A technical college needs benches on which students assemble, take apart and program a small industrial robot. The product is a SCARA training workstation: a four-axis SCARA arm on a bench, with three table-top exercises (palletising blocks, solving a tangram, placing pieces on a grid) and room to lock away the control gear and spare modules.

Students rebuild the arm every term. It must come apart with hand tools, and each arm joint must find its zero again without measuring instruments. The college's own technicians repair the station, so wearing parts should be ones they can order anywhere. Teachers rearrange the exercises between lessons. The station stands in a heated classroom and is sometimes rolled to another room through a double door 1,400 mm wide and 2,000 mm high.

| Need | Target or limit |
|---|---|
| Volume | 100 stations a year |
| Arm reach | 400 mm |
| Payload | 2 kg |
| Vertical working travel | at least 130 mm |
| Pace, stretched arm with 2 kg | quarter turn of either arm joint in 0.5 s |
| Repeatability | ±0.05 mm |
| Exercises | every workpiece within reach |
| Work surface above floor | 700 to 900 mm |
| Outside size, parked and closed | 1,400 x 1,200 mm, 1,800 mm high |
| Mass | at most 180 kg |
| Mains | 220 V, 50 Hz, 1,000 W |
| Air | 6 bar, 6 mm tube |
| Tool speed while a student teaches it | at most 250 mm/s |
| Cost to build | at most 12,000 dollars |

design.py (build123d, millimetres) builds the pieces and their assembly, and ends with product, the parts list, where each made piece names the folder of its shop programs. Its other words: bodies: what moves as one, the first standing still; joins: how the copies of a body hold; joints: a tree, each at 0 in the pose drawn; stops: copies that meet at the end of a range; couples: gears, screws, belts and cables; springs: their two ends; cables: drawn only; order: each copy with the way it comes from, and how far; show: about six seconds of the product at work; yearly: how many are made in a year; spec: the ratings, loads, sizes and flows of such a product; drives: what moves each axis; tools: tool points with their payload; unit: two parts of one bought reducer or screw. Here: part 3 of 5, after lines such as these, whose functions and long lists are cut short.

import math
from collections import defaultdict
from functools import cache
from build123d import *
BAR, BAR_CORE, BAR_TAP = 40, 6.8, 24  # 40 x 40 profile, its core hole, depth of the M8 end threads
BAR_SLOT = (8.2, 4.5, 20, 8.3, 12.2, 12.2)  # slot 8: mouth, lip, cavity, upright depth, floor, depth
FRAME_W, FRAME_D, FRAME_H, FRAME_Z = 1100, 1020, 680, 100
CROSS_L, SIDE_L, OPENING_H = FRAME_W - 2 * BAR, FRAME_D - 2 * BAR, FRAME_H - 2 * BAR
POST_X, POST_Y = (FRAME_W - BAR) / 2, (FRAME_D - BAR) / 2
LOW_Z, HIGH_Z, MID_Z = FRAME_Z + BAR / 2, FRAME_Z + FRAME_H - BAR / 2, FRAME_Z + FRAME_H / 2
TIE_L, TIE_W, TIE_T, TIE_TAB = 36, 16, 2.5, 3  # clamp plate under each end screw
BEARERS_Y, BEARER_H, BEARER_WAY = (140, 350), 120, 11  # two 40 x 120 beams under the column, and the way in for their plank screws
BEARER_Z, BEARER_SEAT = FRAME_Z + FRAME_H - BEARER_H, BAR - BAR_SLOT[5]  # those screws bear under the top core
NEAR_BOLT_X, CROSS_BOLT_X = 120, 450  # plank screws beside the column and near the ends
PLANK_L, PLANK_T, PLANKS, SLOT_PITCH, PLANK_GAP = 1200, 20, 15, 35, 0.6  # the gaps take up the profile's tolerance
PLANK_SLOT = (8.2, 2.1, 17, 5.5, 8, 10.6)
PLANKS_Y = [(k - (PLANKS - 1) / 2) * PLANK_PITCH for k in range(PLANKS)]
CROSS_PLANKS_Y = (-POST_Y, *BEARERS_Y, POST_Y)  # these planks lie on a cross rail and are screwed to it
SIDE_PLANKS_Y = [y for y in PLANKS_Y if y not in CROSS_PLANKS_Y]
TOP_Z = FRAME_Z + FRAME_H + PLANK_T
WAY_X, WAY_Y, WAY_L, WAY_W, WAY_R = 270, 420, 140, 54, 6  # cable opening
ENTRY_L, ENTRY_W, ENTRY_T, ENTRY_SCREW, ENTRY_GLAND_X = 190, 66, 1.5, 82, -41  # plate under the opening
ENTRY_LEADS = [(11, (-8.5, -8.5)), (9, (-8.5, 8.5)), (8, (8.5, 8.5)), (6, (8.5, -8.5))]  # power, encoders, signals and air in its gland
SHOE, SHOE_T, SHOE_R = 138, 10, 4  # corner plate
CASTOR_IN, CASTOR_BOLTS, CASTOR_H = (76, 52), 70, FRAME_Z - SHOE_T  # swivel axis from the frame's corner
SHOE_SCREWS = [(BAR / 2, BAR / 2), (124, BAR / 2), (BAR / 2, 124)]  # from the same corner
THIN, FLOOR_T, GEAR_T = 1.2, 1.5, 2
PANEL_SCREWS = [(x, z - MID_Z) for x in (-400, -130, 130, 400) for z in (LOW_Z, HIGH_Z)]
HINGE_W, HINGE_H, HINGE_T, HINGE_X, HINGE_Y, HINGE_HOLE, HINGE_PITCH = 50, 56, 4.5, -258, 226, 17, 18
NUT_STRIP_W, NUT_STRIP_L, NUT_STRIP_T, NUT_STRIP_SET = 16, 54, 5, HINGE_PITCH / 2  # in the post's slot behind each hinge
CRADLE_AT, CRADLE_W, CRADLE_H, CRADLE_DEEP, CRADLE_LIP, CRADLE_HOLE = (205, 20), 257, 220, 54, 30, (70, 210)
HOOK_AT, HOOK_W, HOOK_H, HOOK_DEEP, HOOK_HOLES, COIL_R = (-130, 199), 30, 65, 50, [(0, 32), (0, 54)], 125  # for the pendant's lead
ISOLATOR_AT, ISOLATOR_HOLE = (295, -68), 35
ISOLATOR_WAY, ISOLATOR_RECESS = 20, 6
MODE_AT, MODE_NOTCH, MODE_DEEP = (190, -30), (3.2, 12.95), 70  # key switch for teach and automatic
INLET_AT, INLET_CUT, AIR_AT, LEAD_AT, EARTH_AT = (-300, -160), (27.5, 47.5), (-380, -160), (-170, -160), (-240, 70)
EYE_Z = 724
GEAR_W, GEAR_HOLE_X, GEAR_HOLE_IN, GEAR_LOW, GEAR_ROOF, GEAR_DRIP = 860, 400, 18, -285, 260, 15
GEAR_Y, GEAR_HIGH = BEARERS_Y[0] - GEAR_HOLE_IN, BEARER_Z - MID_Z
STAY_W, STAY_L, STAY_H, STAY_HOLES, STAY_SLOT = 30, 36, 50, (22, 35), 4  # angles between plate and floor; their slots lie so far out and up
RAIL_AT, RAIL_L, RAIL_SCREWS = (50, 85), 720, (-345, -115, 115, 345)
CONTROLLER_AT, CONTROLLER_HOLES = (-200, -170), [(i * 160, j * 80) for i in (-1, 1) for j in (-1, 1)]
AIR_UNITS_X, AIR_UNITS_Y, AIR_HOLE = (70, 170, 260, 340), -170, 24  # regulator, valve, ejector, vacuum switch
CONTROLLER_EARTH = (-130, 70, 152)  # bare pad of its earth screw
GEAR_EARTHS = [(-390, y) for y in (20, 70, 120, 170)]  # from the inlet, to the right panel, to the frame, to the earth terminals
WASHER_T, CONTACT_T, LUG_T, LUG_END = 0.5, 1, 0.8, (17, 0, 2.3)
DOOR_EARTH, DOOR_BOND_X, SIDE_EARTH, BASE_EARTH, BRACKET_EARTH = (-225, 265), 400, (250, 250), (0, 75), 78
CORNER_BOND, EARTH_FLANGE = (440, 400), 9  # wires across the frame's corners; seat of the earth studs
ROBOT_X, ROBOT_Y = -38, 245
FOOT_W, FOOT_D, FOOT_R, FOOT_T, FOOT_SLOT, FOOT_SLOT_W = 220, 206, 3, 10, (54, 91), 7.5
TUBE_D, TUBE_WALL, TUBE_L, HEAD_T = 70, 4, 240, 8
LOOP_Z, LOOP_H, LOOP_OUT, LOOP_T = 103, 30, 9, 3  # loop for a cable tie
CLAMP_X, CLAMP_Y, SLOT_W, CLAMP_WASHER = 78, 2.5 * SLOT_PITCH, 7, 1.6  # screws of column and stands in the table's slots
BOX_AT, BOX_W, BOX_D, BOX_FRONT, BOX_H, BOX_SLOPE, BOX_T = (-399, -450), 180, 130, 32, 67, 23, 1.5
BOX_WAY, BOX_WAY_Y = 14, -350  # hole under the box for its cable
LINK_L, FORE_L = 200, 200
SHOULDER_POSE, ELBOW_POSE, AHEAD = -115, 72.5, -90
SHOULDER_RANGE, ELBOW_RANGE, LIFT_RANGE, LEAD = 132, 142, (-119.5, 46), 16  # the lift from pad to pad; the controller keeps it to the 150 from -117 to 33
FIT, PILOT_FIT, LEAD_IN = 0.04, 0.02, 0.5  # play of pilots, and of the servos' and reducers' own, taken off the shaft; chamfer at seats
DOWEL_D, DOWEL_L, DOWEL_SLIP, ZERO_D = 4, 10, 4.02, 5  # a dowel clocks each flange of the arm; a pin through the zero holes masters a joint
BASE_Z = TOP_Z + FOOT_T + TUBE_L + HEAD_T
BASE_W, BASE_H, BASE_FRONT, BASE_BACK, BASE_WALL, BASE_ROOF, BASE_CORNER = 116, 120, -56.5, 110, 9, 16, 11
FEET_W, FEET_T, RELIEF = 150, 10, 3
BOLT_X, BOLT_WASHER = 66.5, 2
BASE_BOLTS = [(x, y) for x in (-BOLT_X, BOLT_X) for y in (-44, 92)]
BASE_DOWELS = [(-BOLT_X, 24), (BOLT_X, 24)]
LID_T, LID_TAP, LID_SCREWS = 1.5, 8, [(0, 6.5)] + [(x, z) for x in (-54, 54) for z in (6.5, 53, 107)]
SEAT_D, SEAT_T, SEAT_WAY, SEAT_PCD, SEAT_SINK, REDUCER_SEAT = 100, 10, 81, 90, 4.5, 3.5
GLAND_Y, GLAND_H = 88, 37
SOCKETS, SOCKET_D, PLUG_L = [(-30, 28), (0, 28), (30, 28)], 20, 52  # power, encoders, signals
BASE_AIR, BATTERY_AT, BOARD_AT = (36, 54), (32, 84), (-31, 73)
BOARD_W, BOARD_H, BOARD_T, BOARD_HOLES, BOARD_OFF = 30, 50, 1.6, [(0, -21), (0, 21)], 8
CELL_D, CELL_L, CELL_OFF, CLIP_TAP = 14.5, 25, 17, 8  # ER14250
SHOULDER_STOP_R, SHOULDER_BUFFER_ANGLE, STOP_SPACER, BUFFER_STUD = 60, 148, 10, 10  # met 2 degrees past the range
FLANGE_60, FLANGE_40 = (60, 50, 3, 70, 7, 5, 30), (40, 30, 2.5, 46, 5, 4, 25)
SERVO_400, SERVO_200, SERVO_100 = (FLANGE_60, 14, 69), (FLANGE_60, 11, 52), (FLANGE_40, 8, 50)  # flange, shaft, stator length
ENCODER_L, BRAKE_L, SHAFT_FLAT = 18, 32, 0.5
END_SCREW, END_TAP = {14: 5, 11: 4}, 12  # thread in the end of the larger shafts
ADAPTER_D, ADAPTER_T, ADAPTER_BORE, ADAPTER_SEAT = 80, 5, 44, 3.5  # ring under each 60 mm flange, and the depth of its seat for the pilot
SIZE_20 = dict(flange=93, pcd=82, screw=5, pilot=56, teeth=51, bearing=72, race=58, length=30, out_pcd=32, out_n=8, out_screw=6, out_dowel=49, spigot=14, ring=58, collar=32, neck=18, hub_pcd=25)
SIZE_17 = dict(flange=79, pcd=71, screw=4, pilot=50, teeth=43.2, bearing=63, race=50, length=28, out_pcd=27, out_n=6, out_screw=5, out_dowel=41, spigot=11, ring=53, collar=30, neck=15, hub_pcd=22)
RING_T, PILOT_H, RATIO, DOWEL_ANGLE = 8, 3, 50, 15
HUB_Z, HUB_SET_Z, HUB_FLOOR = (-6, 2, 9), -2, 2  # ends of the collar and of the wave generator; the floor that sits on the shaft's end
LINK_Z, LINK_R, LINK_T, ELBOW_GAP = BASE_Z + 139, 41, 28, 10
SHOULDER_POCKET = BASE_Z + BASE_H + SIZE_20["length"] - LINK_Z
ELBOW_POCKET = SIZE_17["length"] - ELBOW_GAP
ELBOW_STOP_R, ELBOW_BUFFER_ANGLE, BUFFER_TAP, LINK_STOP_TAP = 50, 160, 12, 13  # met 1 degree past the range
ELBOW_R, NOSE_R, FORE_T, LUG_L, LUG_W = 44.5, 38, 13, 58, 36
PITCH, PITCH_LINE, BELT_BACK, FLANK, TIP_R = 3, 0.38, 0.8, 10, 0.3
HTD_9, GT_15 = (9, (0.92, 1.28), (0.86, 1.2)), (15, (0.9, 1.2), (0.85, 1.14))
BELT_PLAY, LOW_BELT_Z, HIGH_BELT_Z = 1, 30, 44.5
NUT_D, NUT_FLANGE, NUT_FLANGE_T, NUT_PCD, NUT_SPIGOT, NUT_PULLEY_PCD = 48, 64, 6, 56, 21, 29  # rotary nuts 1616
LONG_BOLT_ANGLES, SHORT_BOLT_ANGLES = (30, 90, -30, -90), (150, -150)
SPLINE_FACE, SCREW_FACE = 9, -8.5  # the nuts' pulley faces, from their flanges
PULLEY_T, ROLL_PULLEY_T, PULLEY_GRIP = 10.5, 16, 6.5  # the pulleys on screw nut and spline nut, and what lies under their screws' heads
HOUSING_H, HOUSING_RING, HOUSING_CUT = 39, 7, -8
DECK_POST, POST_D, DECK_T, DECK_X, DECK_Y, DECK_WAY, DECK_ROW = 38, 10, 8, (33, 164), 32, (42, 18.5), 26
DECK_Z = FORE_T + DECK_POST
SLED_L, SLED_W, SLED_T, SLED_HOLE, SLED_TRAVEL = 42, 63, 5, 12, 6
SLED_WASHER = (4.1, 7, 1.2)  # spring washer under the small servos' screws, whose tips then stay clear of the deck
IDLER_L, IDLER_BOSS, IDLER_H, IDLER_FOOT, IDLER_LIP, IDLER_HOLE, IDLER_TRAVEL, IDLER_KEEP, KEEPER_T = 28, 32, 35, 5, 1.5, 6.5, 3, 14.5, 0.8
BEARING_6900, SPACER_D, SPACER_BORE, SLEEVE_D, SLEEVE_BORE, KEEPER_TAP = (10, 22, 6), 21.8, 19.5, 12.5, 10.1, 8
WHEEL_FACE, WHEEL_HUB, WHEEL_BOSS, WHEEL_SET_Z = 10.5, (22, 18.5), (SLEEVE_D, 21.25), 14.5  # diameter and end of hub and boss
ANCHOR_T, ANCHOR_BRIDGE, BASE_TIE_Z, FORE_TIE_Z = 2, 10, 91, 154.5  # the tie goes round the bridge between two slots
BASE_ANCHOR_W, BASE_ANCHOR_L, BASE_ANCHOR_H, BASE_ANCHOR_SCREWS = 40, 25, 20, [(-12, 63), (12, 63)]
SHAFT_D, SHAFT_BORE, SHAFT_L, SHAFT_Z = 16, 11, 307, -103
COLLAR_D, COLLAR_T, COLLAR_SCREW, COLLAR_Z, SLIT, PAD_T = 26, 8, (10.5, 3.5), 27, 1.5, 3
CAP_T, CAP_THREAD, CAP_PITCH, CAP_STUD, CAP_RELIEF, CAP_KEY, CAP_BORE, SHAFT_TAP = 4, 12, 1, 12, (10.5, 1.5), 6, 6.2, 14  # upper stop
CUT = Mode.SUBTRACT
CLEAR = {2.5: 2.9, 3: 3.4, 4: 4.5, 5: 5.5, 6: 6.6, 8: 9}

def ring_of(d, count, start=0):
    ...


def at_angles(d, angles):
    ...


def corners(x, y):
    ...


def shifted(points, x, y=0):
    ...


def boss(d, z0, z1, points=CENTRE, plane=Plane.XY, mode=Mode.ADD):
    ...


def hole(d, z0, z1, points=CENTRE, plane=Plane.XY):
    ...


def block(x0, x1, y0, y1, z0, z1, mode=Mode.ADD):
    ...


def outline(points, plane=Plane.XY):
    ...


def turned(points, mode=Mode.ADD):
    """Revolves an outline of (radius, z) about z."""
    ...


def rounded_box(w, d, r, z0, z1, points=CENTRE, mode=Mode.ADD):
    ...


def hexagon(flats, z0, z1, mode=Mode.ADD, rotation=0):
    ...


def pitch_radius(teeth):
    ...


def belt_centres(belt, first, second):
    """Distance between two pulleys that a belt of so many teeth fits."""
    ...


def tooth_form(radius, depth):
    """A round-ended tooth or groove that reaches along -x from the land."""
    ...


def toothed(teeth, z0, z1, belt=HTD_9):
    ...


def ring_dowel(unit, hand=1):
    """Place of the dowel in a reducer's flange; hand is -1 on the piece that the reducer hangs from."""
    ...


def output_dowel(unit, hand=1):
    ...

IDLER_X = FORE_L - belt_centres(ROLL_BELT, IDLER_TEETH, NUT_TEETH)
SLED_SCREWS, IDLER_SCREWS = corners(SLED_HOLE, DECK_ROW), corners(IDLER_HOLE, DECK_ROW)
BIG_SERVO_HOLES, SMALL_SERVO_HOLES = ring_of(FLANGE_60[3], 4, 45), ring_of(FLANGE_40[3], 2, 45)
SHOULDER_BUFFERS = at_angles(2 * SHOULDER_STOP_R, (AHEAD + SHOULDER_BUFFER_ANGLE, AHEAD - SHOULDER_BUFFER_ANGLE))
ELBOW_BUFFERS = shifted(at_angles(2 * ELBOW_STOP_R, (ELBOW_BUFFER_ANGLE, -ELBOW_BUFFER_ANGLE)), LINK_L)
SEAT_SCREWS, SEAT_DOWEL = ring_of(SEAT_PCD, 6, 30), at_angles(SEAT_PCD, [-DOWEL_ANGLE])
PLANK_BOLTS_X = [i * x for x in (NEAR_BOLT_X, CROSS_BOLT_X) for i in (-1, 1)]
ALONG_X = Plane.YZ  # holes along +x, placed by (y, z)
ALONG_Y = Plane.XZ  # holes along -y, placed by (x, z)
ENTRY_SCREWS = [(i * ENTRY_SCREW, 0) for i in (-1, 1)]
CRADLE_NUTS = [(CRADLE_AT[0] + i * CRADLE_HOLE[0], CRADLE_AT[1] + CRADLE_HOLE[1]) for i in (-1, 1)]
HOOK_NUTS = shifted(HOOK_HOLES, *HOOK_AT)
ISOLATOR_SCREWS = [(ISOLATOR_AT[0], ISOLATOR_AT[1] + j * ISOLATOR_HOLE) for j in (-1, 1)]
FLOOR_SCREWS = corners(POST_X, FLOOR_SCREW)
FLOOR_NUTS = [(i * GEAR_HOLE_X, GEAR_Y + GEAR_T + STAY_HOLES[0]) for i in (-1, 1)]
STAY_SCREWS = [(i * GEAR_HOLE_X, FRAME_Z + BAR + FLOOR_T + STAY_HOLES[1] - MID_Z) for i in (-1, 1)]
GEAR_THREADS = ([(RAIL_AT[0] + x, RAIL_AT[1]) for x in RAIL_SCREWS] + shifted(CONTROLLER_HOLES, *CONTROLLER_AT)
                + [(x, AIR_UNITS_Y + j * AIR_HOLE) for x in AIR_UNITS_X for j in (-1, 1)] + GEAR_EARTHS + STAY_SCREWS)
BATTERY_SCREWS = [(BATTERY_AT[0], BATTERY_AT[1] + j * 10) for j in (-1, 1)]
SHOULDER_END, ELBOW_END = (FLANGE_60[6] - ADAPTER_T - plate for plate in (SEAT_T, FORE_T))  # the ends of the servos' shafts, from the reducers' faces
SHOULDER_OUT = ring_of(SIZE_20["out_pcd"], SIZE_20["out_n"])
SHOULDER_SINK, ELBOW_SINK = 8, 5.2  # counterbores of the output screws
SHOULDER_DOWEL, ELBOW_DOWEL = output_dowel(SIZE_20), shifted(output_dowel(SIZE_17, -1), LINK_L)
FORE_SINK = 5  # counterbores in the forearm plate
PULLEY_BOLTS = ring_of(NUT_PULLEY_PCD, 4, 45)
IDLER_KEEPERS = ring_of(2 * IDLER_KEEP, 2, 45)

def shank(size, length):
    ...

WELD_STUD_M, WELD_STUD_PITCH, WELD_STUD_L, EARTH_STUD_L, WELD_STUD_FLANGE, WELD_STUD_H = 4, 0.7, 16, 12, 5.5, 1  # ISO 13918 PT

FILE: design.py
@cache
def make_entry_gland():
    with BuildPart() as gland:
        turned([(0, -12), (20, -12), (20, 0), (22, 0), (22, 19), (19, 22), (0, 22)])
        hexagon(46, 0, 8)
        for d, place in ENTRY_LEADS:
            hole(d + 0.2, -12, 22, [place])
    return gland.part


@cache
def make_base_socket():
    with BuildPart() as socket:
        turned([(0, -14), (10, -14), (10, 0), (13, 0), (13, 3), (11.5, 3), (11.5, 14), (9, 14), (9, 3), (0, 3)])
        block(7.8, 9.5, -1, 1, 3, 14)  # key
    return socket.part


@cache
def make_base_plug():
    with BuildPart() as plug:
        turned([(0, 3), (9, 3), (9, 14), (11.5, 14), (11.5, 5), (13, 5), (13, 22), (11, 23), (11, 42), (8, PLUG_L), (0, PLUG_L)])
        block(7.7, 9.5, -1.1, 1.1, 3, 14, CUT)
    return plug.part


@cache
def make_cell_clip():
    with BuildPart() as clip:
        block(-9, 9, -16, 16, 0, CLIP_TAP + 1.5)
        block(-9, 9, -6, 6, 0, CELL_OFF + 4)
        hole(CELL_D, -16, 16, [(0, CELL_OFF)], ALONG_Y)
        hole(3, 0, CLIP_TAP, shifted(BATTERY_SCREWS, -BATTERY_AT[0], -BATTERY_AT[1]))
    return clip.part


@cache
def make_battery():
    with BuildPart() as cell:
        boss(CELL_D, -CELL_L / 2, CELL_L / 2, [(0, CELL_OFF)], ALONG_Y)
    return cell.part

@cache
def make_mains_inlet():
    with BuildPart() as inlet:
        rounded_box(31, 51.5, 2, 0, 3)
        rounded_box(INLET_CUT[0] - 0.2, INLET_CUT[1] - 0.2, 1.5, -24, 0)
        barb = [(13, -THIN), (14.2, -THIN), (13, -8)]
        for side in (-1, 1):
            extrude(outline([(side * x, z) for x, z in barb], Plane.XZ), amount=4, both=True)
        rounded_box(23, 16, 3, -13, 3, [(0, -13.5)], CUT)
        block(-10, 10, 7, 21, 3, 6)
    return inlet.part


@cache
def make_isolator():
    with BuildPart() as box:
        extrude(outline([(-50, 0), (50, 0), (50, 50), (44, 55), (-42, 45), (-50, 38)], Plane.YZ), amount=35, both=True)
        boss(26, 40, 54)
        block(-4, 4, -16, 16, 40, 57)
        hole(4, 0, 10, [(0, -ISOLATOR_HOLE), (0, ISOLATOR_HOLE)])
        hole(30, 0, ISOLATOR_RECESS)  # rear entry
    return box.part


@cache
def make_teach_pendant():
    with BuildPart() as pendant:
        extrude(outline([(0, 6), (6, 0), (170, 0), (170, 24), (142, 50), (6, 50), (0, 44)], Plane.YZ), amount=125, both=True)
        block(-100, 55, 36, 132, 48.5, 50, CUT)  # screen
        hole(14, 48.5, 50, [(x, y) for x in (76, 100) for y in (46, 70, 94, 118)])  # jog keys
        boss(26, 170, 182, [(-95, 16)], Plane((0, 0, 0), (-1, 0, 0), (0, 1, 0)))  # stop button
        block(-128, -125, 70, 130, 12, 32)  # enabling switch
    return pendant.part


# ---- Switchgear and pneumatics on the electrical plate, which is z = 0
@cache
def make_mounting_rail():
    """35 x 7.5 top-hat rail to EN 60715."""
    with BuildPart() as bar:
        half = [(13.5, 0), (13.5, 6.5), (17.5, 6.5), (17.5, 7.5), (12.5, 7.5), (12.5, 1)]
        extrude(outline(half + [(-y, z) for y, z in half[::-1]], Plane.YZ), amount=RAIL_L / 2, both=True)
        hole(CLEAR[4], 0, 1, [(x, 0) for x in RAIL_SCREWS])
    return bar.part


@cache
def make_rail_unit(width, height, depth):
    """A device that clips on the rail, with a row of terminals above and below its face."""
    with BuildPart() as unit:
        block(-width / 2, width / 2, -height / 2, height / 2, 7.5, 7.5 + 0.7 * depth)
        block(-width / 2, width / 2, -0.27 * height, 0.27 * height, 7.5, 7.5 + depth)
        for side in (-1, 1):
            block(-width / 2, width / 2, side * 17.5, side * 21, 4.5, 7.5)
            block(-width / 2, width / 2, side * 16, side * 21, 4.5, 6.5)
        count = int(width // 11)
        hole(5, 4.5 + 0.7 * depth, 7.5 + 0.7 * depth, [((k + 0.5) * width / count - width / 2, j * 0.39 * height) for k in range(count) for j in (-1, 1)])
    return unit.part


CONTROLLER_PORTS = [32 * k for k in range(-4, 5)]


@cache
def make_controller():
    with BuildPart() as box:
        block(-170, 170, -100, 100, 0, 2)
        block(-150, 150, -100, 100, 0, 150)
        hole(CLEAR[4], 0, 2, CONTROLLER_HOLES)
        *pad, face = CONTROLLER_EARTH
        boss(12, 150, face, [pad])
        hole(4, face - 10, face, [pad])
        for x in CONTROLLER_PORTS:
            block(x - 12, x + 12, 100, 125, 100, 120)
        with Locations((0, 0, 150)):
            with GridLocations(16, 1, 14, 1):
                Box(6, 140, 6, mode=CUT)  # vents
    return box.part


def air_unit(width, height, depth):
    block(-8, 8, -AIR_HOLE - 6, AIR_HOLE + 6, 0, 4)
    block(-width / 2, width / 2, -height / 2, height / 2, 0, depth)
    hole(CLEAR[4], 0, 4, [(0, -AIR_HOLE), (0, AIR_HOLE)])
    boss(11, -width / 2 - 12, width / 2 + 12, [(0, 14)], ALONG_X)
    hole(4, -width, width, [(0, 14)], ALONG_X)


@cache
def make_filter_regulator():
    with BuildPart() as unit:
        air_unit(40, 38, 64)
        boss(30, -60, 85, [(0, 46)], ALONG_Y)
        boss(34, 64, 78)
    return unit.part


@cache
def make_solenoid_valve():
    with BuildPart() as unit:
        air_unit(44, 27, 24)
        block(-11, 11, -13, 13, 24, 62)
    return unit.part


@cache
def make_vacuum_ejector():
    with BuildPart() as unit:
        air_unit(32, 24, 24)
        boss(12, 24, 50)  # silencer
    return unit.part


@cache
def make_vacuum_switch():
    with BuildPart() as unit:
        air_unit(30, 30, 40)
        block(-11, 11, -4, 10, 39, 40, CUT)
    return unit.part


# ---- Servos: the flange's face is z = 0, the shaft points to +z, the sockets to +x
def servo_case(flange, z0, z1):
    size, pcd, screw = flange[0], flange[3], flange[5]
    with BuildSketch(Plane.XY.offset(z0)) as plan:
        Rectangle(size, size)
        Circle(size * 2 / 3, mode=Mode.INTERSECT)
        with PolarLocations(pcd / 2 + screw, 4, 45):
            RectangleRounded(4 * screw, 2 * screw, 0.9 * screw, mode=CUT)
    extrude(plan.sketch, amount=z1 - z0)


def servo_socket(flange, side, z):
    block(flange[0] / 2 - 1, flange[0] / 2 + 7, side, side * 13, z + 2, z + 15)


@cache
def make_servo_stator(flange, shaft, length):
    size, pilot, pilot_h, pcd, thick, screw, _ = flange
    with BuildPart() as stator:
        with BuildSketch():
            Rectangle(size, size)
            Circle(size * 2 / 3, mode=Mode.INTERSECT)
        extrude(amount=-thick)
        servo_case(flange, -length, -thick)
        boss(pilot - PILOT_FIT, 0, pilot_h)
        hole(CLEAR[screw], -thick, 0, ring_of(pcd, 4, 45))
        hole(shaft + 0.06, -length, pilot_h)
        hole(size / 2 + 1, 8 - length, -9)
        servo_socket(flange, 1, -length)
    return stator.part


@cache
def make_servo_rotor(flange, shaft, length, brake=0):
    with BuildPart() as rotor:
        boss(shaft, -length - brake - 9, flange[6])
        chamfer(rotor.edges().group_by(Axis.Z)[-1], LEAD_IN)
        block(shaft / 2 - SHAFT_FLAT, shaft, -shaft, shaft, flange[2] + 1, flange[6], CUT)
        boss(flange[0] / 2, 8.1 - length, -9.1)  # magnets
        boss(flange[0] / 2, -length - brake - 9, -length - brake - 7)  # code disc
        if shaft in END_SCREW:
            hole(END_SCREW[shaft], flange[6] - END_TAP, flange[6])
        if brake:
            boss(28, -length - 12, -length - 9)  # brake disc
    return rotor.part


@cache
def make_servo_encoder(flange, length):
    with BuildPart() as encoder:
        servo_case(flange, -length - ENCODER_L, -length)
        hole(flange[0] / 2 + 6, -length - 12, -length)
        servo_socket(flange, -1, -length - ENCODER_L)
    return encoder.part


@cache
def make_servo_brake():
    flange, shaft, length = SERVO_100
    with BuildPart() as brake:
        servo_case(flange, -length - BRAKE_L, -length)
        hole(shaft + 0.5, -length - BRAKE_L, -length)
        hole(30, -length - 12.2, -length - 8.8)
        servo_socket(flange, 1, -length - BRAKE_L)
    return brake.part


# ---- Strain wave units: the mounting face is z = 0, the output looks to +z
def make_circular_spline(unit, tapped_holes):
    with BuildPart() as ring:
        pilot, teeth, groove, rim = (unit["pilot"] - PILOT_FIT) / 2, unit["teeth"] / 2 + 0.1, unit["ring"] / 2, unit["flange"] / 2
        turned([(teeth, -PILOT_H), (pilot - LEAD_IN, -PILOT_H), (pilot, LEAD_IN - PILOT_H), (pilot, 0), (groove, 0), (groove, 1.15), (groove + 2, 1.15), (groove + 2, 0),
                (rim, 0), (rim, RING_T - LEAD_IN), (rim - LEAD_IN, RING_T), (teeth, RING_T)])
        hole(unit["screw"] if tapped_holes else CLEAR[unit["screw"]], 0, RING_T, ring_of(unit["pcd"], 6))
        hole(DOWEL_SLIP, 0, RING_T, ring_dowel(unit))
    return ring.part


def make_roller_ring(unit):
    """Outer ring of the unit's crossed roller bearing."""
    with BuildPart() as ring:
        race, top = unit["race"] / 2 + 0.03, unit["length"] - 1
        turned([(race, RING_T), (unit["bearing"] / 2, RING_T), (unit["bearing"] / 2, top), (race, top), (race, top - 4), (race + 3.5, top - 7.5), (race, top - 11)])
    return ring.part


def make_output_flange(unit):
    with BuildPart() as flange:
        race, top, cup, spigot = unit["race"] / 2, unit["length"], unit["teeth"] / 2 + 1, (unit["spigot"] - FIT) / 2
        turned([(0, top - 8), (cup, top - 8), (cup, RING_T + 2), (race, RING_T + 2), (race, top - 11.95), (race + 3.45, top - 8.5), (race, top - 5.05), (race, top),
                (spigot, top), (spigot, top + 3.5), (spigot - LEAD_IN, top + 4), (0, top + 4)])
        hole(unit["out_screw"], top - 8, top, ring_of(unit["out_pcd"], unit["out_n"]))
        hole(DOWEL_SLIP, top - 6, top, output_dowel(unit))
    return flange.part


def make_flexspline(unit):
    with BuildPart() as cup:
        r, floor = unit["teeth"] / 2, unit["length"] - 8
        turned([(r - 0.7, 0), (r, 0), (r, floor), (0, floor), (0, floor - 1), (r - 0.7, floor - 1)])
    return cup.part


def make_wave_generator(unit):
    """Cam, bearing and the Oldham coupling that lets them centre themselves, drawn as one"""
    with BuildPart() as cam:
        boss(unit["teeth"] - 1.5, *HUB_Z[1:])
        hole(unit["neck"], *HUB_Z[1:])
        hole(CLEAR[3], *HUB_Z[1:], ring_of(unit["hub_pcd"], 4, 45))
    return cam.part


def make_o_ring(unit):
    with BuildPart() as ring:
        Torus(unit["ring"] / 2 + 0.75, 0.75)
    return ring.part


@cache
def make_buffer():
    """A steel pin under a skin of urethane, drawn as one"""
    with BuildPart() as buffer:
        turned(shank(8, BUFFER_STUD) + [(4, 0), (8, 0), (8, 7.5), (7.5, 8), (0, 8)])
        hexagon(5, 4, 8, CUT)
    return buffer.part


# ---- Ball screw spline; z = 0 is the seat of each nut's flange
SPLINE_ANGLES = (60, 120, 240, 300)


def nut_ring(low, high, races):
    bore = [p for z in races for p in ((18.03, z + 2), (20.03, z), (18.03, z - 2))]
    body = (NUT_D - FIT) / 2
    turned([(18.03, low), (body - LEAD_IN, low), (body, low + LEAD_IN), (body, 0), (NUT_FLANGE / 2, 0), (NUT_FLANGE / 2, NUT_FLANGE_T), (body, NUT_FLANGE_T),
            (body, high - LEAD_IN), (body - LEAD_IN, high), (18.03, high), *bore])
    hole(CLEAR[4], 0, NUT_FLANGE_T, ring_of(NUT_PCD, 6, 30))


def nut_races(races):
    return [p for z in races for p in ((18, z - 1.97), (19.97, z), (18, z + 1.97))]


@cache
def make_spline_nut_ring():
    with BuildPart() as ring:
        nut_ring(-14, 8, (3, -9))
    return ring.part


@cache
def make_spline_nut():
    with BuildPart() as nut:
        bore, spigot = SHAFT_D / 2 + 0.03, (NUT_SPIGOT - FIT) / 2
        turned([(bore, -32), (13.5, -32), (14, -31.5), (14, -14), (18, -14), *nut_races((-9, 3)), (18, SPLINE_FACE), (spigot, SPLINE_FACE), (spigot, SPLINE_FACE + 2), (bore, SPLINE_FACE + 2)])
        boss(1.95, -30, SPLINE_FACE, at_angles(SHAFT_D + 0.6, SPLINE_ANGLES))  # rows of balls
        hole(3, SPLINE_FACE - 8, SPLINE_FACE, PULLEY_BOLTS)
    return nut.part


@cache
def make_screw_nut_ring():
    with BuildPart() as ring:
        nut_ring(-3, 17, (12, 2))
    return ring.part


@cache
def make_screw_nut():
    with BuildPart() as nut:
        bore, spigot = SHAFT_D / 2 + 0.03, (NUT_SPIGOT - FIT) / 2
        turned([(bore, SCREW_FACE - 2), (spigot, SCREW_FACE - 2), (spigot, SCREW_FACE), (18, SCREW_FACE), *nut_races((2, 12)), (18, 17), (14, 17), (14, 23.5), (bore, 23.5)])
        hole(3, SCREW_FACE, SCREW_FACE + 8, PULLEY_BOLTS)
    return nut.part


@cache
def make_spline_shaft():
    with BuildPart() as shaft:
        boss(SHAFT_D, 0, SHAFT_L)
        chamfer(shaft.edges().filter_by(GeomType.CIRCLE), LEAD_IN)
        hole(SHAFT_BORE, 0, SHAFT_L)
        hole(CAP_THREAD, SHAFT_L - SHAFT_TAP, SHAFT_L)
        track = Edge.make_helix(LEAD, LEAD, SHAFT_D / 2)
        turn = Solid.sweep(outline([(SHAFT_D / 2 + 0.5, -1.3), (SHAFT_D / 2 + 0.5, 1.3), (SHAFT_D / 2 - 0.6, 0.4), (SHAFT_D / 2 - 0.6, -0.4)], Plane.XZ).face(), track, is_frenet=True)
        for k in range(18):
            add(turn.moved(Location((0, 0, (k + 1) * LEAD), (0, 0, 90))), mode=CUT, clean=False)  # ball track, right hand
        hole(2, 0, SHAFT_L, at_angles(SHAFT_D + 0.6, SPLINE_ANGLES))
    return shaft.part


@cache
def make_stop_pad():
    with BuildPart() as pad:
        boss(24, 0, PAD_T)
        hole(SHAFT_D + 0.2, 0, PAD_T)
    return pad.part


# ---- Belts, small pulleys and bearings
def pulley_set_z(belt):
    """From the middle of a small pulley's teeth to its set screw."""
    return (belt[0] + BELT_PLAY) / 2 + 4.5


@cache
def make_small_pulley(teeth, belt=HTD_9):
    """z = 0 is the middle of its teeth; the hub is above."""
    half = (belt[0] + BELT_PLAY) / 2
    with BuildPart() as pulley:
        toothed(teeth, -half, half, belt)
        for side in (-1, 1):
            boss(2 * pitch_radius(teeth) + 4, side * half, side * (half + 1))
        boss(16, half, pulley_set_z(belt) + 3.2)
        hole(8.02, -10, 20)
        hole(3, 0, 10, [(0, pulley_set_z(belt))], ALONG_X)
    return pulley.part


@cache
def make_belt(teeth, first, second, kind=HTD_9):
    """Round the small pulley at the origin and the large one along +x, where a tooth lies at the far end."""
    r1, r2, span = pitch_radius(first), pitch_radius(second), belt_centres(teeth, first, second)
    lean = math.asin((r2 - r1) / span)
    wrap, run = math.pi / 2 + lean, span * math.cos(lean)

    def on_pitch_line(s):
        if s > teeth * PITCH / 2:
            x, y, turn = on_pitch_line(teeth * PITCH - s)
            return x, -y, -turn
        turn = min(s / r2, wrap) + max(s - r2 * wrap - run, 0) / r1
        along = min(max(s - r2 * wrap, 0), run)
        if along < run:
            return span + r2 * math.cos(turn) - along * math.sin(wrap), r2 * math.sin(turn) + along * math.cos(wrap), turn
        return r1 * math.cos(turn), r1 * math.sin(turn), turn

    def loop(out):
        a, b = [(x + (r + out) * math.cos(wrap), (r + out) * math.sin(wrap)) for x, r in ((0, r1), (span, r2))]
        with BuildSketch() as face:
            with BuildLine():
                ThreePointArc(a, (-r1 - out, 0), (a[0], -a[1]))
                Line((a[0], -a[1]), (b[0], -b[1]))
                ThreePointArc((b[0], -b[1]), (span + r2 + out, 0), b)
                Line(b, a)
            make_face()
        return face.sketch

    places = [Location((x, y), math.degrees(turn)) * Pos(-PITCH_LINE, 0) for x, y, turn in (on_pitch_line(k * PITCH) for k in range(teeth))]
    with BuildPart() as belt:
        with BuildSketch():
            add(loop(BELT_BACK))
            add(loop(-PITCH_LINE), mode=CUT)
            with Locations(*places):
                add(tooth_form(*kind[2]))
        extrude(amount=kind[0] / 2, both=True)
    return belt.part


@cache
def make_bearing_outer():
    with BuildPart() as ring:
        boss(BEARING_6900[1], 0, BEARING_6900[2])
        hole(13.9, 0, BEARING_6900[2])
    return ring.part


@cache
def make_bearing_inner():
    with BuildPart() as ring:
        boss(13.8, 0, BEARING_6900[2])
        hole(BEARING_6900[0], 0, BEARING_6900[2])
    return ring.part


# ================================================================ Where each copy goes, and in which order
at, bodies, joins, screw_pieces = defaultdict(list), defaultdict(list, bench=[]), [], {}
FLIP, TURN_OVER = Rot(180, 0, 0), Rot(0, 180, 0)
X, Y, Z = Vector(1, 0, 0), Vector(0, 1, 0), Vector(0, 0, 1)
STANDARD = {"Cap": "ISO4762", "Button": "ISO7380", "Countersunk": "ISO10642", "Set": "ISO4026"}
BRIGHT_CAPS = ((6, 20), (5, 10), (5, 20))  # sizes of the cap screws on the table and at the tool


def aimed(origin, z, x=None):
    return Plane(origin, x_dir=x, z_dir=z).location


def on(frame, points, z=0, turn=Pos()):
    return [frame * Pos(x, y, z) * turn for x, y in points]


def point(frame, p=(0, 0, 0)):
    return [round(v, 3) for v in (frame * Pos(*p)).position]


def way_of(frame, way=Z):
    return [round(v, 5) + 0.0 for v in ((frame * Pos(*way)).position - frame.position).normalized()]


def copy_of(piece, place, body):
    at[piece].append(place)
    bodies[body].append(f"{piece}-{len(at[piece])}")
    return bodies[body][-1]


def join(how, copies, other):
    joins.extend([name, other, how] for name in copies)


class Steps(list):
    """An order of assembly. Each call places copies and says from where they come, in their own coordinates."""

    def __init__(self, body="bench"):
        super().__init__()
        self.body = body

    def come(self, names, way, travel, **more):
        self.append({"put": names, "from": way, "travel": travel, **more} if self else {"put": names})

    def put(self, piece, places, way=Z, travel=40, body=None):
        places = places if isinstance(places, list) else [places]
        names, by_way = [copy_of(piece, p, body or self.body) for p in places], defaultdict(list)
        for name, place in zip(names, places):
            by_way[tuple(way_of(place, way))].append(name)
        for key, same in by_way.items():
            self.come(same, list(key), travel)
        return names

    def unit(self, parts, place, way=Z, travel=40):
        """The parts of one bought unit, each a name or (name, body) or (name, body, own place)."""
        parts = [(p, self.body, place) if isinstance(p, str) else (*p, place)[:3] for p in parts]
        names = [copy_of(piece, where, body) for piece, body, where in parts]
        self.come(names, way_of(place, way), travel)
        return names

    def screws(self, kind, size, length, places, body=None):
        piece = f"{kind} screw M{size}x{length}"
        bright = kind in ("Button", "Countersunk") or (size, length) in BRIGHT_CAPS
        screw_pieces[piece] = {"bought": f"{STANDARD[kind]} M{size}x{length}", **({"finish": "stainless steel"} if bright else {})}
        return self.put(piece, places, Z, length + 6, body)

    def hammer_nuts(self, piece, faces, lip):
        """Dropped into the slot and turned a quarter; faces have z out of the slot and x along it."""
        for face in faces:
            place = face * Pos(0, 0, -lip)
            self.come([copy_of(piece, place, "bench")], way_of(place), 14, turn={"at": point(place), "axis": way_of(place), "angle": 90})

    def panel_part(self, parts, nut, place, sheet, travel=45):
        names = self.unit(parts, place, Z, travel)
        self.put(nut, place * Pos(0, 0, -sheet), -Z, travel)
        return names

    def group(self, name, steps, way, travel):
        self.append({"group": name, "steps": list(steps)})
        self.append({"put": [f"@{name}"], "from": list(way), "travel": travel} if len(self) > 1 else {"put": [f"@{name}"]})


def frame_nuts(steps, faces):
    steps.hammer_nuts("Frame nut M5", faces, BAR_SLOT[1])


def table_nuts(size, places):
    order.hammer_nuts(f"Plank nut M{size}", [Pos(p.position.X, p.position.Y, TOP_Z) for p in places], PLANK_SLOT[1])


def clamp_down(places):
    """Screws through slotted holes into the table's nuts."""
    order.put("Washer M6", places, Z, 10)
    order.screws("Cap", 6, 20, [p * Pos(0, 0, CLAMP_WASHER) for p in places])


def earth_lug(steps, face):
    """A toothed washer, one ring lug along +x, and a nut, on a stud that stands out of the face."""
    lug = face * Pos(0, 0, WASHER_T)
    steps.put("Lock washer", face, Z, 15)
    steps.put("Earth lug", lug, Z, 15)
    steps.put("Flange nut", lug * Pos(0, 0, LUG_T), Z, 15)
    return lug


def earth_stud(steps, face, sheet):
    join("weld", steps.put("Earth stud", face, Z, 10), sheet)
    return earth_lug(steps, face * Pos(0, 0, WELD_STUD_H))


def earth_screw(steps, face, washer, thick, length):
    lug = face * Pos(0, 0, thick)
    steps.put(washer, face, Z, 10)
    steps.put("Earth lug", lug, Z, 10)
    steps.screws("Button", 4, length, lug * Pos(0, 0, LUG_T))
    return lug


def frame_earth(face):
    """The washer's teeth bite through the anodising."""
    order.hammer_nuts("Frame nut M4", [face], BAR_SLOT[1])
    return earth_screw(order, face, "Contact washer", CONTACT_T, 12)


def clamp_plates(steps, place, length, turn=90):
    steps.put("Clamp plate", [place * end * Rot(0, 0, turn) for end in (FLIP, Pos(0, 0, length))], Z, 10)


def slide_in(steps, piece, place, length, way, travel, turn=90):
    """A rail with a clamp plate in each end, which slides into its neighbours' slots from their ends."""
    bar = Steps()
    name, = bar.put(piece, place)
    clamp_plates(bar, place, length, turn)
    steps.group(name.lower(), bar, way, travel)


def end_screws(steps, axes):
    """Through the neighbour and the clamp plate into a rail's core; the places lie on the neighbour's axis and look out of it."""
    steps.put("Frame screw", [p * Pos(0, 0, BAR_SLOT[1] + TIE_T - BAR / 2) for p in axes], Z, 60)


def close_corners(z):
    axes = [aimed((i * POST_X, j * POST_Y, z), way) for i in SIDES for j in SIDES for way in (X * i, Y * j)]
    end_screws(order, axes)
    for k, cap in enumerate(order.put("Hole cap", [p * Pos(0, 0, BAR / 2) for p in axes], Z, 10)):
        join("snap", [cap], f"Post-{(1, 4, 2, 3)[k // 2]}")


def dowels(steps, faces, pilots, piece):
    """Pressed into the piece up to their heads, each with its lands square to the line to its flange's pilot."""
    toward = [(face.inverse() * pilot).position for face, pilot in zip(faces, pilots)]
    places = [face * Pos(0, 0, -DOWEL_L / 2) * Rot(0, 0, math.degrees(math.atan2(way.Y, way.X))) for face, way in zip(faces, toward)]
    join("press", steps.put("Small dowel", places, Z, DOWEL_L), piece)


def tie_leads(place, anchor, body):
    """A cable tie that takes the pull and twist of the moving leads, so that these lie still from there to their plugs and lugs."""
    tie = copy_of("Cable tie", place, body)
    order.append({"put": [tie], "in_place": "tied"})
    join("tie", [tie], anchor)


order = Steps()
SIDES = (-1, 1)
REAR = Rot(0, 0, 180)

# ---- Frame
order.put("Post", [Rot(0, 0, half) * Pos(i * POST_X, -POST_Y, FRAME_Z) * Rot(0, 0, 0 if i > 0 else -90) for half in (0, 180) for i in SIDES])
for j in SIDES:  # the hinges' nut strips slide in from the posts' ends and are locked at their marks
    faces = [half * aimed((i * POST_X, -FRAME_D / 2, MID_Z + j * HINGE_Y), -Y, X) for half in (Pos(), REAR) for i in SIDES]
    order.put("Nut strip", [p * Pos(0, 0, -BAR_SLOT[1] - NUT_STRIP_T) for p in faces], Y * j, FRAME_H / 2 - HINGE_Y + NUT_STRIP_L)
    order.screws("Set", 4, 8, [p * Pos(0, NUT_STRIP_SET, 8 - BAR_SLOT[5]) for p in faces])
for i in SIDES:
    slide_in(order, "Low cross rail", aimed((-CROSS_L / 2, i * POST_Y, LOW_Z), X, Y), CROSS_L, -Z, 45)
    slide_in(order, "Low side rail", aimed((i * POST_X, -SIDE_L / 2, LOW_Z), Y, X * i), SIDE_L, -Z, 45)
close_corners(LOW_Z)

FLOOR = Pos(0, 0, FRAME_Z + BAR)
frame_nuts(order, on(FLOOR, FLOOR_SCREWS, 0, Rot(0, 0, 90)))
floor = Steps()
floor.put("Floor", FLOOR)
join("press", floor.put("Clinch nut", on(FLOOR, FLOOR_NUTS, 0, FLIP)), "Floor-1")
order.group("floor", floor, Z, FRAME_H)
order.screws("Button", 5, 10, on(FLOOR, FLOOR_SCREWS, FLOOR_T))

ladder, top_sides = Steps(), [aimed((i * POST_X, -SIDE_L / 2, HIGH_Z), Y, X * i) for i in SIDES]
ladder.put("Top side rail", top_sides)
for y in BEARERS_Y:
    slide_in(ladder, "Bearer", aimed((-CROSS_L / 2, y, HIGH_Z), X, Y), CROSS_L, Y, SIDE_L / 2 - y + 25, 0)
end_screws(ladder, [aimed((i * POST_X, y, HIGH_Z), X * i) for i in SIDES for y in BEARERS_Y])
for place in top_sides:
    clamp_plates(ladder, place, SIDE_L)
order.group("side rails and bearers", ladder, Z, BEARER_H + 5)
for j in SIDES:
    slide_in(order, "Top cross rail", aimed((-CROSS_L / 2, j * POST_Y, HIGH_Z), X, Y), CROSS_L, Z, 45)
close_corners(HIGH_Z)

swivels = []
for k, (half, hand) in enumerate(((h, i) for h in (Pos(), REAR) for i in SIDES), 1):
    corner = half * Pos(-hand * FRAME_W / 2, -FRAME_D / 2, CASTOR_H)
    (post_screw, cross_screw, side_screw) = [corner * Pos(hand * x, y, 0) * FLIP for x, y in SHOE_SCREWS]
    frame_nuts(order, [cross_screw * Pos(0, 0, -SHOE_T), side_screw * Pos(0, 0, -SHOE_T) * Rot(0, 0, 90)])
    order.put("Left castor plate" if hand > 0 else "Right castor plate", corner, -Z, 20)
    order.screws("Countersunk", 8, 20, post_screw)
    order.screws("Countersunk", 5, 20, [cross_screw, side_screw])
    swivel = corner * Pos(hand * CASTOR_IN[0], CASTOR_IN[1], -CASTOR_H)
    trailing = swivel * Rot(0, 0, 0 if hand > 0 else 12)
    order.unit(["Castor top", *[(f"Castor {p}", f"castor {k}", trailing) for p in ("body", "thumbwheel", "foot", "wheel")]], swivel, -Y, 150)
    for place in on(swivel, corners(CASTOR_BOLTS / 2, CASTOR_BOLTS / 2), CASTOR_H - 4, FLIP):
        order.screws("Cap", 8, 12, place)
    swivels.append({"name": f"castor {k}", "type": "hinge", "on": "bench", "moves": f"castor {k}", "at": point(swivel, (0, 0, CASTOR_H)), "axis": [0, 0, 1]})

DOOR_BONDS = {(end, i): frame_earth(half * aimed((i * DOOR_BOND_X, -SIDE_L / 2, HIGH_Z), Y, -X * i)) for half, end in ((Pos(), "front"), (REAR, "rear")) for i in SIDES}
LEFT_BOND, MAIN_BOND = [frame_earth(aimed((i * CROSS_L / 2, SIDE_EARTH[0], HIGH_Z), -X * i, -Y)) for i in SIDES]
CORNER_BONDS = [(frame_earth(aimed((i * CORNER_BOND[0], j * SIDE_L / 2, HIGH_Z), -Y * j, X * i)), frame_earth(aimed((i * CROSS_L / 2, j * CORNER_BOND[1], HIGH_Z), -X * i, Y * j)))
                for i, j in ((1, 1), (1, -1), (-1, -1))]

# ---- Top: each plank gets its nuts on the bench, set to marks, and is screwed from below
ENTRY = Pos(WAY_X, WAY_Y, TOP_Z - PLANK_T - ENTRY_T)
ENTRY_GLAND = ENTRY * Pos(ENTRY_GLAND_X, 0) * FLIP
planks = []
for k, y in enumerate(PLANKS_Y, 1):
    plank = Steps()
    planks += plank.put({WAY_Y: "Cable plank", BOX_WAY_Y: "Box plank"}.get(y, "Plank"), Pos(0, y, TOP_Z - PLANK_T / 2))
    for x in (NEAR_BOLT_X, CROSS_BOLT_X) if y in CROSS_PLANKS_Y else (POST_X,):
        plank.put("Ball nut", [aimed((i * x, y, TOP_Z - PLANK_T + PLANK_SLOT[1]), -Z, X * i) for i in SIDES], X, PLANK_L / 2 - x + 15)
    if y == WAY_Y:
        plate = Steps()
        plate.put("Entry plate", ENTRY)
        plate.panel_part(["Entry gland"], "Lock nut M40", ENTRY_GLAND, ENTRY_T, 20)
        plank.hammer_nuts("Plank nut M5", on(ENTRY, ENTRY_SCREWS, ENTRY_T, FLIP), PLANK_SLOT[1])
        plank.group("entry plate", plate, -Z, 20)
        plank.screws("Button", 5, 10, on(ENTRY, ENTRY_SCREWS, 0, FLIP))
    order.group(f"plank {k}", plank, Z, 50)
UNDER_RAILS, UNDER_CORE = Pos(0, 0, HIGH_Z - BAR / 2), Pos(0, 0, HIGH_Z + BAR / 2 - BEARER_SEAT)
for j in SIDES:
    order[-1] = {"put": order.put("Plank screw", on(UNDER_RAILS, [(x, j * POST_Y) for x in PLANK_BOLTS_X], 0, FLIP)), "path": [[0, 0, -56], [0, j * 420, 0]]}
    order[-1] = {"put": order.put("Plank screw", on(UNDER_RAILS, [(j * POST_X, y) for y in SIDE_PLANKS_Y], 0, FLIP)), "path": [[0, 0, -56], [j * 160, 0, 0]]}
order[-1] = {"put": order.screws("Cap", 6, 35, on(UNDER_CORE, [(x, y) for x in PLANK_BOLTS_X for y in BEARERS_Y], 0, FLIP)), "path": [[0, 0, -135], [0, 420, 0]]}
for i in SIDES:
    join("clamp", planks, *order.put("Edge strip", aimed((i * PLANK_L / 2, 0, TOP_Z - PLANK_T / 2), Y, X * i), X, 10))

# ---- Electrical plate
GEAR = aimed((0, GEAR_Y, MID_Z), Y, -X)
GEAR_FACE = GEAR * Pos(0, 0, GEAR_T)
gear = Steps()
gear.put("Electrical plate", GEAR)
join("press", gear.put("Clinch nut M4", on(GEAR, GEAR_THREADS, 0, FLIP), Z, 10), "Electrical plate-1")
gear.put("Mounting rail", GEAR_FACE * Pos(*RAIL_AT))
gear.screws("Button", 4, 6, on(GEAR_FACE * Pos(*RAIL_AT), [(x, 0) for x in RAIL_SCREWS], 1))
RAIL_UNITS = {"Earth terminals": (26, 50, 42), "Circuit breaker": (36, 85, 68), "Mains filter": (45, 90, 60), "Contactor": (45, 77, 84), "Safety relay": (45, 100, 112),
              "Power supply": (40, 125, 113), "PLC": (110, 100, 75), "Terminal blocks": (135, 50, 42)}
rail_x, edge = {}, RAIL_AT[0] - RAIL_L / 2 + 25
for piece, (width, _, _) in RAIL_UNITS.items():
    for _ in range(2 if piece in ("Contactor", "Safety relay") else 1):
        unit, = gear.put(piece, GEAR_FACE * Pos(edge + width / 2, RAIL_AT[1]), X, RAIL_L)
        join("clamp", [unit], "Mounting rail-1")
        rail_x[unit], edge = edge + width / 2, edge + width + 10
CONTROLLER = GEAR_FACE * Pos(*CONTROLLER_AT)
gear.put("Controller", CONTROLLER)
gear.screws("Button", 4, 8, on(CONTROLLER, CONTROLLER_HOLES, 2))
for piece, x in zip(("Filter regulator", "Solenoid valve", "Vacuum ejector", "Vacuum switch"), AIR_UNITS_X):
    gear.put(piece, GEAR_FACE * Pos(x, AIR_UNITS_Y))
    gear.screws("Button", 4, 8, on(GEAR_FACE, [(x, AIR_UNITS_Y + j * AIR_HOLE) for j in SIDES], 4))
GEAR_LUGS = [earth_screw(gear, place, "Lock washer", WASHER_T, 6) for place in on(GEAR_FACE, GEAR_EARTHS[:3], 0, REAR) + on(GEAR_FACE, GEAR_EARTHS[3:])]
CONTROLLER_LUG = earth_screw(gear, CONTROLLER * Pos(*CONTROLLER_EARTH) * Rot(0, 0, 90), "Lock washer", WASHER_T, 8)
hangers = [aimed((i * GEAR_HOLE_X, y, BEARER_Z), -Z, X) for i in SIDES for y in BEARERS_Y]
frame_nuts(order, hangers)
order.group("electrical plate", gear, Y, 420)
order.screws("Button", 5, 10, [p * Pos(0, 0, GEAR_T) for p in hangers])
order.put("Plate stay", on(FLOOR, shifted(FLOOR_NUTS, 0, -STAY_HOLES[0]), FLOOR_T), Y, 40)
order.screws("Button", 4, 8, on(GEAR_FACE, STAY_SCREWS, GEAR_T))
order.screws("Button", 5, 10, on(FLOOR, FLOOR_NUTS, FLOOR_T + GEAR_T))

# ---- Side panels
LEFT, RIGHT = [aimed((i * (FRAME_W / 2 + THIN), 0, MID_Z), -X * i, -Y * i) for i in SIDES]
frame_nuts(order, on(LEFT, PANEL_SCREWS, THIN, FLIP) + on(RIGHT, PANEL_SCREWS, THIN, FLIP))
left = Steps()
left.put("Left panel", LEFT)
LEFT_LUG = earth_stud(left, LEFT * Pos(*SIDE_EARTH, THIN) * REAR, "Left panel-1")
order.group("left side", left, -X, 50)
right = Steps()
right.put("Right panel", RIGHT)
RIGHT_LUG = earth_stud(right, RIGHT * Pos(*EARTH_AT, THIN), "Right panel-1")
join("press", right.put("Clinch nut", on(RIGHT, CRADLE_NUTS + HOOK_NUTS, THIN)), "Right panel-1")
right.put("Grommet", RIGHT * Pos(*ISOLATOR_AT, THIN), Z, 10)
CRADLE, HOOK, ISOLATOR, INLET, AIR_IN, LEAD_SOCKET = on(RIGHT, [CRADLE_AT, HOOK_AT, ISOLATOR_AT, INLET_AT, AIR_AT, LEAD_AT], 0, TURN_OVER)
right.put("Pendant cradle", CRADLE)
right.put("Lead hook", HOOK)
right.screws("Button", 5, 8, on(RIGHT, CRADLE_NUTS + HOOK_NUTS, -BOX_T, FLIP))
right.put("Isolator", ISOLATOR)
right.screws("Button", 4, 10, on(RIGHT, ISOLATOR_SCREWS, THIN))
join("snap", right.put("Mains inlet", INLET), "Right panel-1")
right.panel_part(["Air bulkhead"], "Lock nut M12", AIR_IN, THIN)
right.panel_part(["Pendant socket"], "Lock nut M20", LEAD_SOCKET, THIN)
MODE = RIGHT * Pos(*MODE_AT) * TURN_OVER
right.panel_part(["Mode switch"], "Lock nut M22", MODE, THIN)
right.put("Mode contacts", MODE, -Z, 15)
order.group("right side", right, X, 60)

order.screws("Button", 5, 10, on(LEFT, PANEL_SCREWS, 0, FLIP) + on(RIGHT, PANEL_SCREWS, 0, FLIP))
order.put("Pendant plug", LEAD_SOCKET, Z, 15)
eye = aimed((FRAME_W / 2, -POST_Y, EYE_Z), X, Z)
frame_nuts(order, [eye])
order.put("Eye bolt", eye, Z, 15)

# ---- Column
COLUMN = Pos(ROBOT_X, ROBOT_Y, TOP_Z)
BASE = Pos(ROBOT_X, ROBOT_Y, BASE_Z)
column = Steps()
column.put("Column foot", COLUMN)
column.put("Column tube", COLUMN * Pos(0, 0, FOOT_T))
column.put("Column head", BASE * Pos(0, 0, -HEAD_T))
column.put("Cable loop", COLUMN * aimed((-TUBE_D / 2, -LOOP_T / 2, LOOP_Z), Y, -X), X, 10)
join("weld", ["Column foot-1", "Column head-1", "Cable loop-1"], "Column tube-1")  # MIG fillets; the foot is then faced, and the head while the column stands on it: parallel within 0.05
join("press", column.put("Dowel", on(BASE, BASE_DOWELS, -6)), "Column head-1")
column_screws = on(COLUMN, corners(CLAMP_X, CLAMP_Y), FOOT_T)
table_nuts(6, column_screws)
order.group("column", column, Z, 30)
clamp_down(column_screws)

# ---- Base and shoulder; every screw in the arm that has no nylon patch gets medium thread locker, the air threads of the tool get sealant, and both faces of the servo adapters liquid gasket
LINK = Pos(ROBOT_X, ROBOT_Y, LINK_Z) * Rot(0, 0, SHOULDER_POSE)
FORE = LINK * Pos(LINK_L, 0, LINK_T + ELBOW_GAP) * Rot(0, 0, ELBOW_POSE)
SHOULDER = BASE * Pos(0, 0, BASE_H)
ELBOW = FORE * FLIP


def set_screw(steps, size, length, frame, z, shaft, body):
    steps.screws("Set", size, length, frame * aimed((shaft / 2 - SHAFT_FLAT + length, 0, z), X), body)


def servo(name, place, rotor_place, rotor_body, body, brake=False):
    """A servo as a group of its own, so that its hub or pulley can go on first."""
    steps = Steps(body)
    steps.unit([f"{name} stator", (f"{name} rotor", rotor_body, rotor_place), f"{name} encoder", *[f"{name} brake"] * brake], place)
    return steps


def joint_motor(joint, end, sizes, face, flange, body):
    motor = servo(f"{joint} servo", flange, face * Pos(0, 0, (face.inverse() * flange).position.Z), f"{joint.lower()} rotor", body)
    motor.put(f"{joint} hub", face, Z, 40, f"{joint.lower()} rotor")
    motor.screws("Button", END_SCREW[sizes[1]], 10, face * Pos(0, 0, end + HUB_FLOOR), f"{joint.lower()} rotor")
    set_screw(motor, 4, 8, face, HUB_SET_Z, sizes[1], f"{joint.lower()} rotor")
    return motor


def reducer(steps, joint, unit, face, output, output_body):
    rotor = f"{joint.lower()} rotor"
    steps.put(f"{joint} wave generator", face, Z, 30, rotor)
    steps.screws("Cap", 3, 12, on(face, ring_of(unit["hub_pcd"], 4, 45), HUB_Z[2]), rotor)
    steps.put(f"{joint} O-ring", face * Pos(0, 0, 0.575), Z, 30)
    steps.unit([f"{joint} circular spline", f"{joint} roller ring", (f"{joint} flexspline", output_body, output), (f"{joint} output flange", output_body, output)], face, Z, 40)


SHOULDER_MOTOR = SHOULDER * Pos(0, 0, -SEAT_T - ADAPTER_T) * Rot(0, 0, 90)
drive = Steps()
drive.put("Motor seat", SHOULDER * Pos(0, 0, -SEAT_T))
dowels(drive, on(SHOULDER, SEAT_DOWEL, -SEAT_T, FLIP) + on(SHOULDER, ring_dowel(SIZE_20)), (SHOULDER, SHOULDER), "Motor seat-1")
drive.put("Servo adapter", SHOULDER * Pos(0, 0, -SEAT_T), -Z, 10)
drive.group("shoulder motor", joint_motor("Shoulder", SHOULDER_END, SERVO_400, SHOULDER, SHOULDER_MOTOR, "bench"), -Z, 40)
drive.screws("Cap", 5, 20, on(SHOULDER, BIG_SERVO_HOLES, -SEAT_T - ADAPTER_T - FLANGE_60[4], FLIP))
order.put("Base", BASE)
order.put("Spring washer", on(BASE, BASE_BOLTS, FEET_T), Z, 10)
order.screws("Cap", 8, 20, on(BASE, BASE_BOLTS, FEET_T + BOLT_WASHER))
order.group("shoulder drive", drive, Z, 110)
order.screws("Cap", 4, 12, on(SHOULDER, SEAT_SCREWS, -SEAT_SINK))
reducer(order, "Shoulder", SIZE_20, SHOULDER, SHOULDER * Rot(0, 0, SHOULDER_POSE), "link")
order.screws("Cap", 5, 16, on(SHOULDER, ring_of(SIZE_20["pcd"], 6), RING_T))
order.put("Buffer", on(SHOULDER, SHOULDER_BUFFERS), Z, 15)
order.put("Conduit gland", SHOULDER * Pos(0, GLAND_Y), Z, 20)
anchor = Steps()
anchor.put("Base anchor", BASE)
join("press", anchor.put("Clinch nut M4", on(SHOULDER, BASE_ANCHOR_SCREWS, -BASE_ROOF - ANCHOR_T, FLIP), Z, 10), "Base anchor-1")
order.group("base anchor", anchor, Y, 60)
order.screws("Countersunk", 4, 20, on(SHOULDER, BASE_ANCHOR_SCREWS))
tie_leads(BASE * Pos(0, GLAND_Y, BASE_TIE_Z) * Rot(0, 0, 90), "Base anchor-1", "bench")

FRONT_LID, BACK_LID = BASE * aimed((0, BASE_FRONT, 0), -Y, X), BASE * aimed((0, BASE_BACK + LID_T, 0), -Y, X)
BOARD = BACK_LID * Pos(*BOARD_AT, BOARD_OFF)
back = Steps()
back.put("Connector cover", BACK_LID)
join("press", back.put("Standoff", on(BACK_LID, shifted(BOARD_HOLES, *BOARD_AT)), -Z, 15), "Connector cover-1")
for place in on(BACK_LID, SOCKETS, 0, FLIP):
    back.panel_part(["Base socket"], "Lock nut M20", place, LID_T)
back.panel_part(["Air bulkhead"], "Lock nut M12", BACK_LID * Pos(*BASE_AIR) * FLIP, LID_T)
back.screws("Button", 4, 10, BACK_LID * Pos(*BASE_EARTH) * FLIP)
BASE_LUG = earth_lug(back, BACK_LID * Pos(*BASE_EARTH, LID_T) * Rot(0, 0, -90))
back.put("Brake board", BOARD)
back.screws("Button", 3, 6, on(BOARD, BOARD_HOLES, BOARD_T))
back.put("Cell clip", BACK_LID * Pos(*BATTERY_AT, LID_T))
back.screws("Button", 3, 8, on(BACK_LID, BATTERY_SCREWS, 0, FLIP))
join("clamp", back.put("Encoder battery", BACK_LID * Pos(*BATTERY_AT, LID_T), Y), "Cell clip-1")
order.group("back of base", back, Y, 40)
order.screws("Button", 3, 8, on(BACK_LID, LID_SCREWS, 0, FLIP))
order.put("Base plug", on(BACK_LID, SOCKETS, 0, FLIP), Z, 15)
order.put("Front cover", FRONT_LID, Z, 10)
order.screws("Button", 3, 8, on(FRONT_LID, LID_SCREWS, LID_T))

link = Steps("link")
link.put("First link", LINK)
dowels(link, on(LINK, SHOULDER_DOWEL, SHOULDER_POCKET, FLIP) + on(LINK, ELBOW_DOWEL, LINK_T - ELBOW_POCKET), (SHOULDER, ELBOW), "First link-1")
link.put("Stop spacer", LINK * Pos(SHOULDER_STOP_R, 0) * FLIP, Z, 10)
link.screws("Cap", 8, 20, LINK * Pos(SHOULDER_STOP_R, 0, -STOP_SPACER) * FLIP)  # its head meets the buffers on the base
link.put("Buffer", on(LINK, ELBOW_BUFFERS, LINK_T), Z, 15)
order.group("first link", link, Z, 30)
order.screws("Cap", 6, 16, on(LINK, SHOULDER_OUT, LINK_T - SHOULDER_SINK), "link")

# ---- Forearm
fore = Steps("forearm")
fore.put("Forearm plate", FORE)
dowels(fore, on(ELBOW, ring_dowel(SIZE_17)), (ELBOW,), "Forearm plate-1")
fore.screws("Cap", 8, 12, FORE * Pos(ELBOW_STOP_R, 0) * FLIP)  # its head meets the buffers on the link
ELBOW_MOTOR = FORE * aimed((0, 0, FORE_T + ADAPTER_T), -Z, -X)
elbow_motor = joint_motor("Elbow", ELBOW_END, SERVO_200, ELBOW, ELBOW_MOTOR, "forearm")
elbow_motor.put("Elbow wave generator", ELBOW, Z, 30, "elbow rotor")
elbow_motor.screws("Cap", 3, 12, on(ELBOW, ring_of(SIZE_17["hub_pcd"], 4, 45), HUB_Z[2]), "elbow rotor")
ELBOW_OUTPUT = FORE * Rot(0, 0, -ELBOW_POSE) * FLIP
fore.put("Elbow O-ring", ELBOW * Pos(0, 0, 0.575), Z, 10)
fore.unit(["Elbow circular spline", "Elbow roller ring", ("Elbow flexspline", "link", ELBOW_OUTPUT), ("Elbow output flange", "link", ELBOW_OUTPUT)], ELBOW, Z, 20)
fore.screws("Cap", 4, 16, on(FORE, ring_of(SIZE_17["pcd"], 6), FORE_T - FORE_SINK))
fore.put("Servo adapter", ELBOW * Pos(0, 0, -FORE_T), -Z, 10)
fore.group("elbow motor", elbow_motor, Z, 45)
fore.screws("Cap", 5, 20, on(FORE, BIG_SERVO_HOLES, FORE_T + ADAPTER_T + FLANGE_60[4]))

SPLINE_NUT = FORE * Pos(FORE_L, 0, FORE_T)
HOUSING = SPLINE_NUT * Pos(0, 0, NUT_FLANGE_T)
SCREW_NUT = HOUSING * Pos(0, 0, HOUSING_H)
fore.unit(["Spline nut ring", ("Spline nut", "spline nut")], SPLINE_NUT, Z, 45)
fore.screws("Button", 4, 12, on(HOUSING, at_angles(NUT_PCD, SHORT_BOLT_ANGLES)))  # low heads, under the roll belt
roll_pulley, = fore.put("Roll pulley", SPLINE_NUT * Pos(0, 0, SPLINE_FACE), Z, 15, "spline nut")
fore.screws("Cap", 3, 12, on(SPLINE_NUT, PULLEY_BOLTS, SPLINE_FACE + PULLEY_GRIP), "spline nut")

DECK_TOP = FORE * Pos(0, 0, DECK_Z + DECK_T)


def belt_motor(steps, name, x, sockets, pulley, phase, belt=None):
    """A servo with its plate and pulley, lowered onto the deck. A belt goes over the pulley's flange first, by the wide end of its loop."""
    sled, rotor = DECK_TOP * Pos(x, 0), f"{name.lower()} rotor"
    motor = servo(f"{name} servo", sled * aimed((0, 0, SLED_T), -Z, sockets), sled * Pos(0, 0, SLED_T) * Rot(0, 0, phase) * FLIP, rotor, "forearm", name == "Lift")
    motor.put("Motor plate", sled, -Z, 30)
    motor.put("Spring washer M4", on(sled, SMALL_SERVO_HOLES, SLED_T + FLANGE_40[4]), Z, 100)
    motor.screws("Cap", 4, 10, on(sled, SMALL_SERVO_HOLES, SLED_T + FLANGE_40[4] + SLED_WASHER[2]))
    pulley_place = FORE * Pos(x, 0, HIGH_BELT_Z) * Rot(0, 0, phase)
    motor.put(pulley, pulley_place, -Z, 25, rotor)
    set_screw(motor, 3, 4, pulley_place, pulley_set_z(HTD_9), 8, rotor)
    if belt:
        motor[-1] = {"put": motor.put(belt, FORE * Pos(x, 0, HIGH_BELT_Z)), "path": [[round((x - FORE_L) * v, 3) for v in way_of(FORE, X)], [0, 0, -20]]}
    steps.group(f"{name.lower()} motor", motor, Z, 30)
    steps.screws("Cap", 4, 12, on(sled, SLED_SCREWS, SLED_T))


IDLER = DECK_TOP * Pos(IDLER_X, 0)
idler = Steps("forearm")
idler.put("Idler block", IDLER)
for z in (IDLER_LIP, IDLER_H - BEARING_6900[2]):
    idler.unit(["Bearing outer ring", ("Bearing inner ring", "idler")], IDLER * Pos(0, 0, z), Z, 30)
    if z == IDLER_LIP:
        idler.put("Bearing spacer", IDLER * Pos(0, 0, z + BEARING_6900[2]), Z, 25)
        idler.put("Bearing sleeve", IDLER * Pos(0, 0, z + BEARING_6900[2]), Z, 25, "idler")
idler.put("Keeper washer", on(IDLER, IDLER_KEEPERS, IDLER_H), Z, 10)
idler.screws("Button", 3, 6, on(IDLER, IDLER_KEEPERS, IDLER_H + KEEPER_T))
idler.put("Idler shaft", IDLER * Pos(0, 0, IDLER_H), Z, 75, "idler")
WHEEL, LOW_PINION = IDLER * Pos(0, 0, IDLER_LIP - WHEEL_BOSS[1]), FORE * Pos(IDLER_X, 0, LOW_BELT_Z) * FLIP
idler.put("Idler wheel", WHEEL, -Z, 50, "idler")
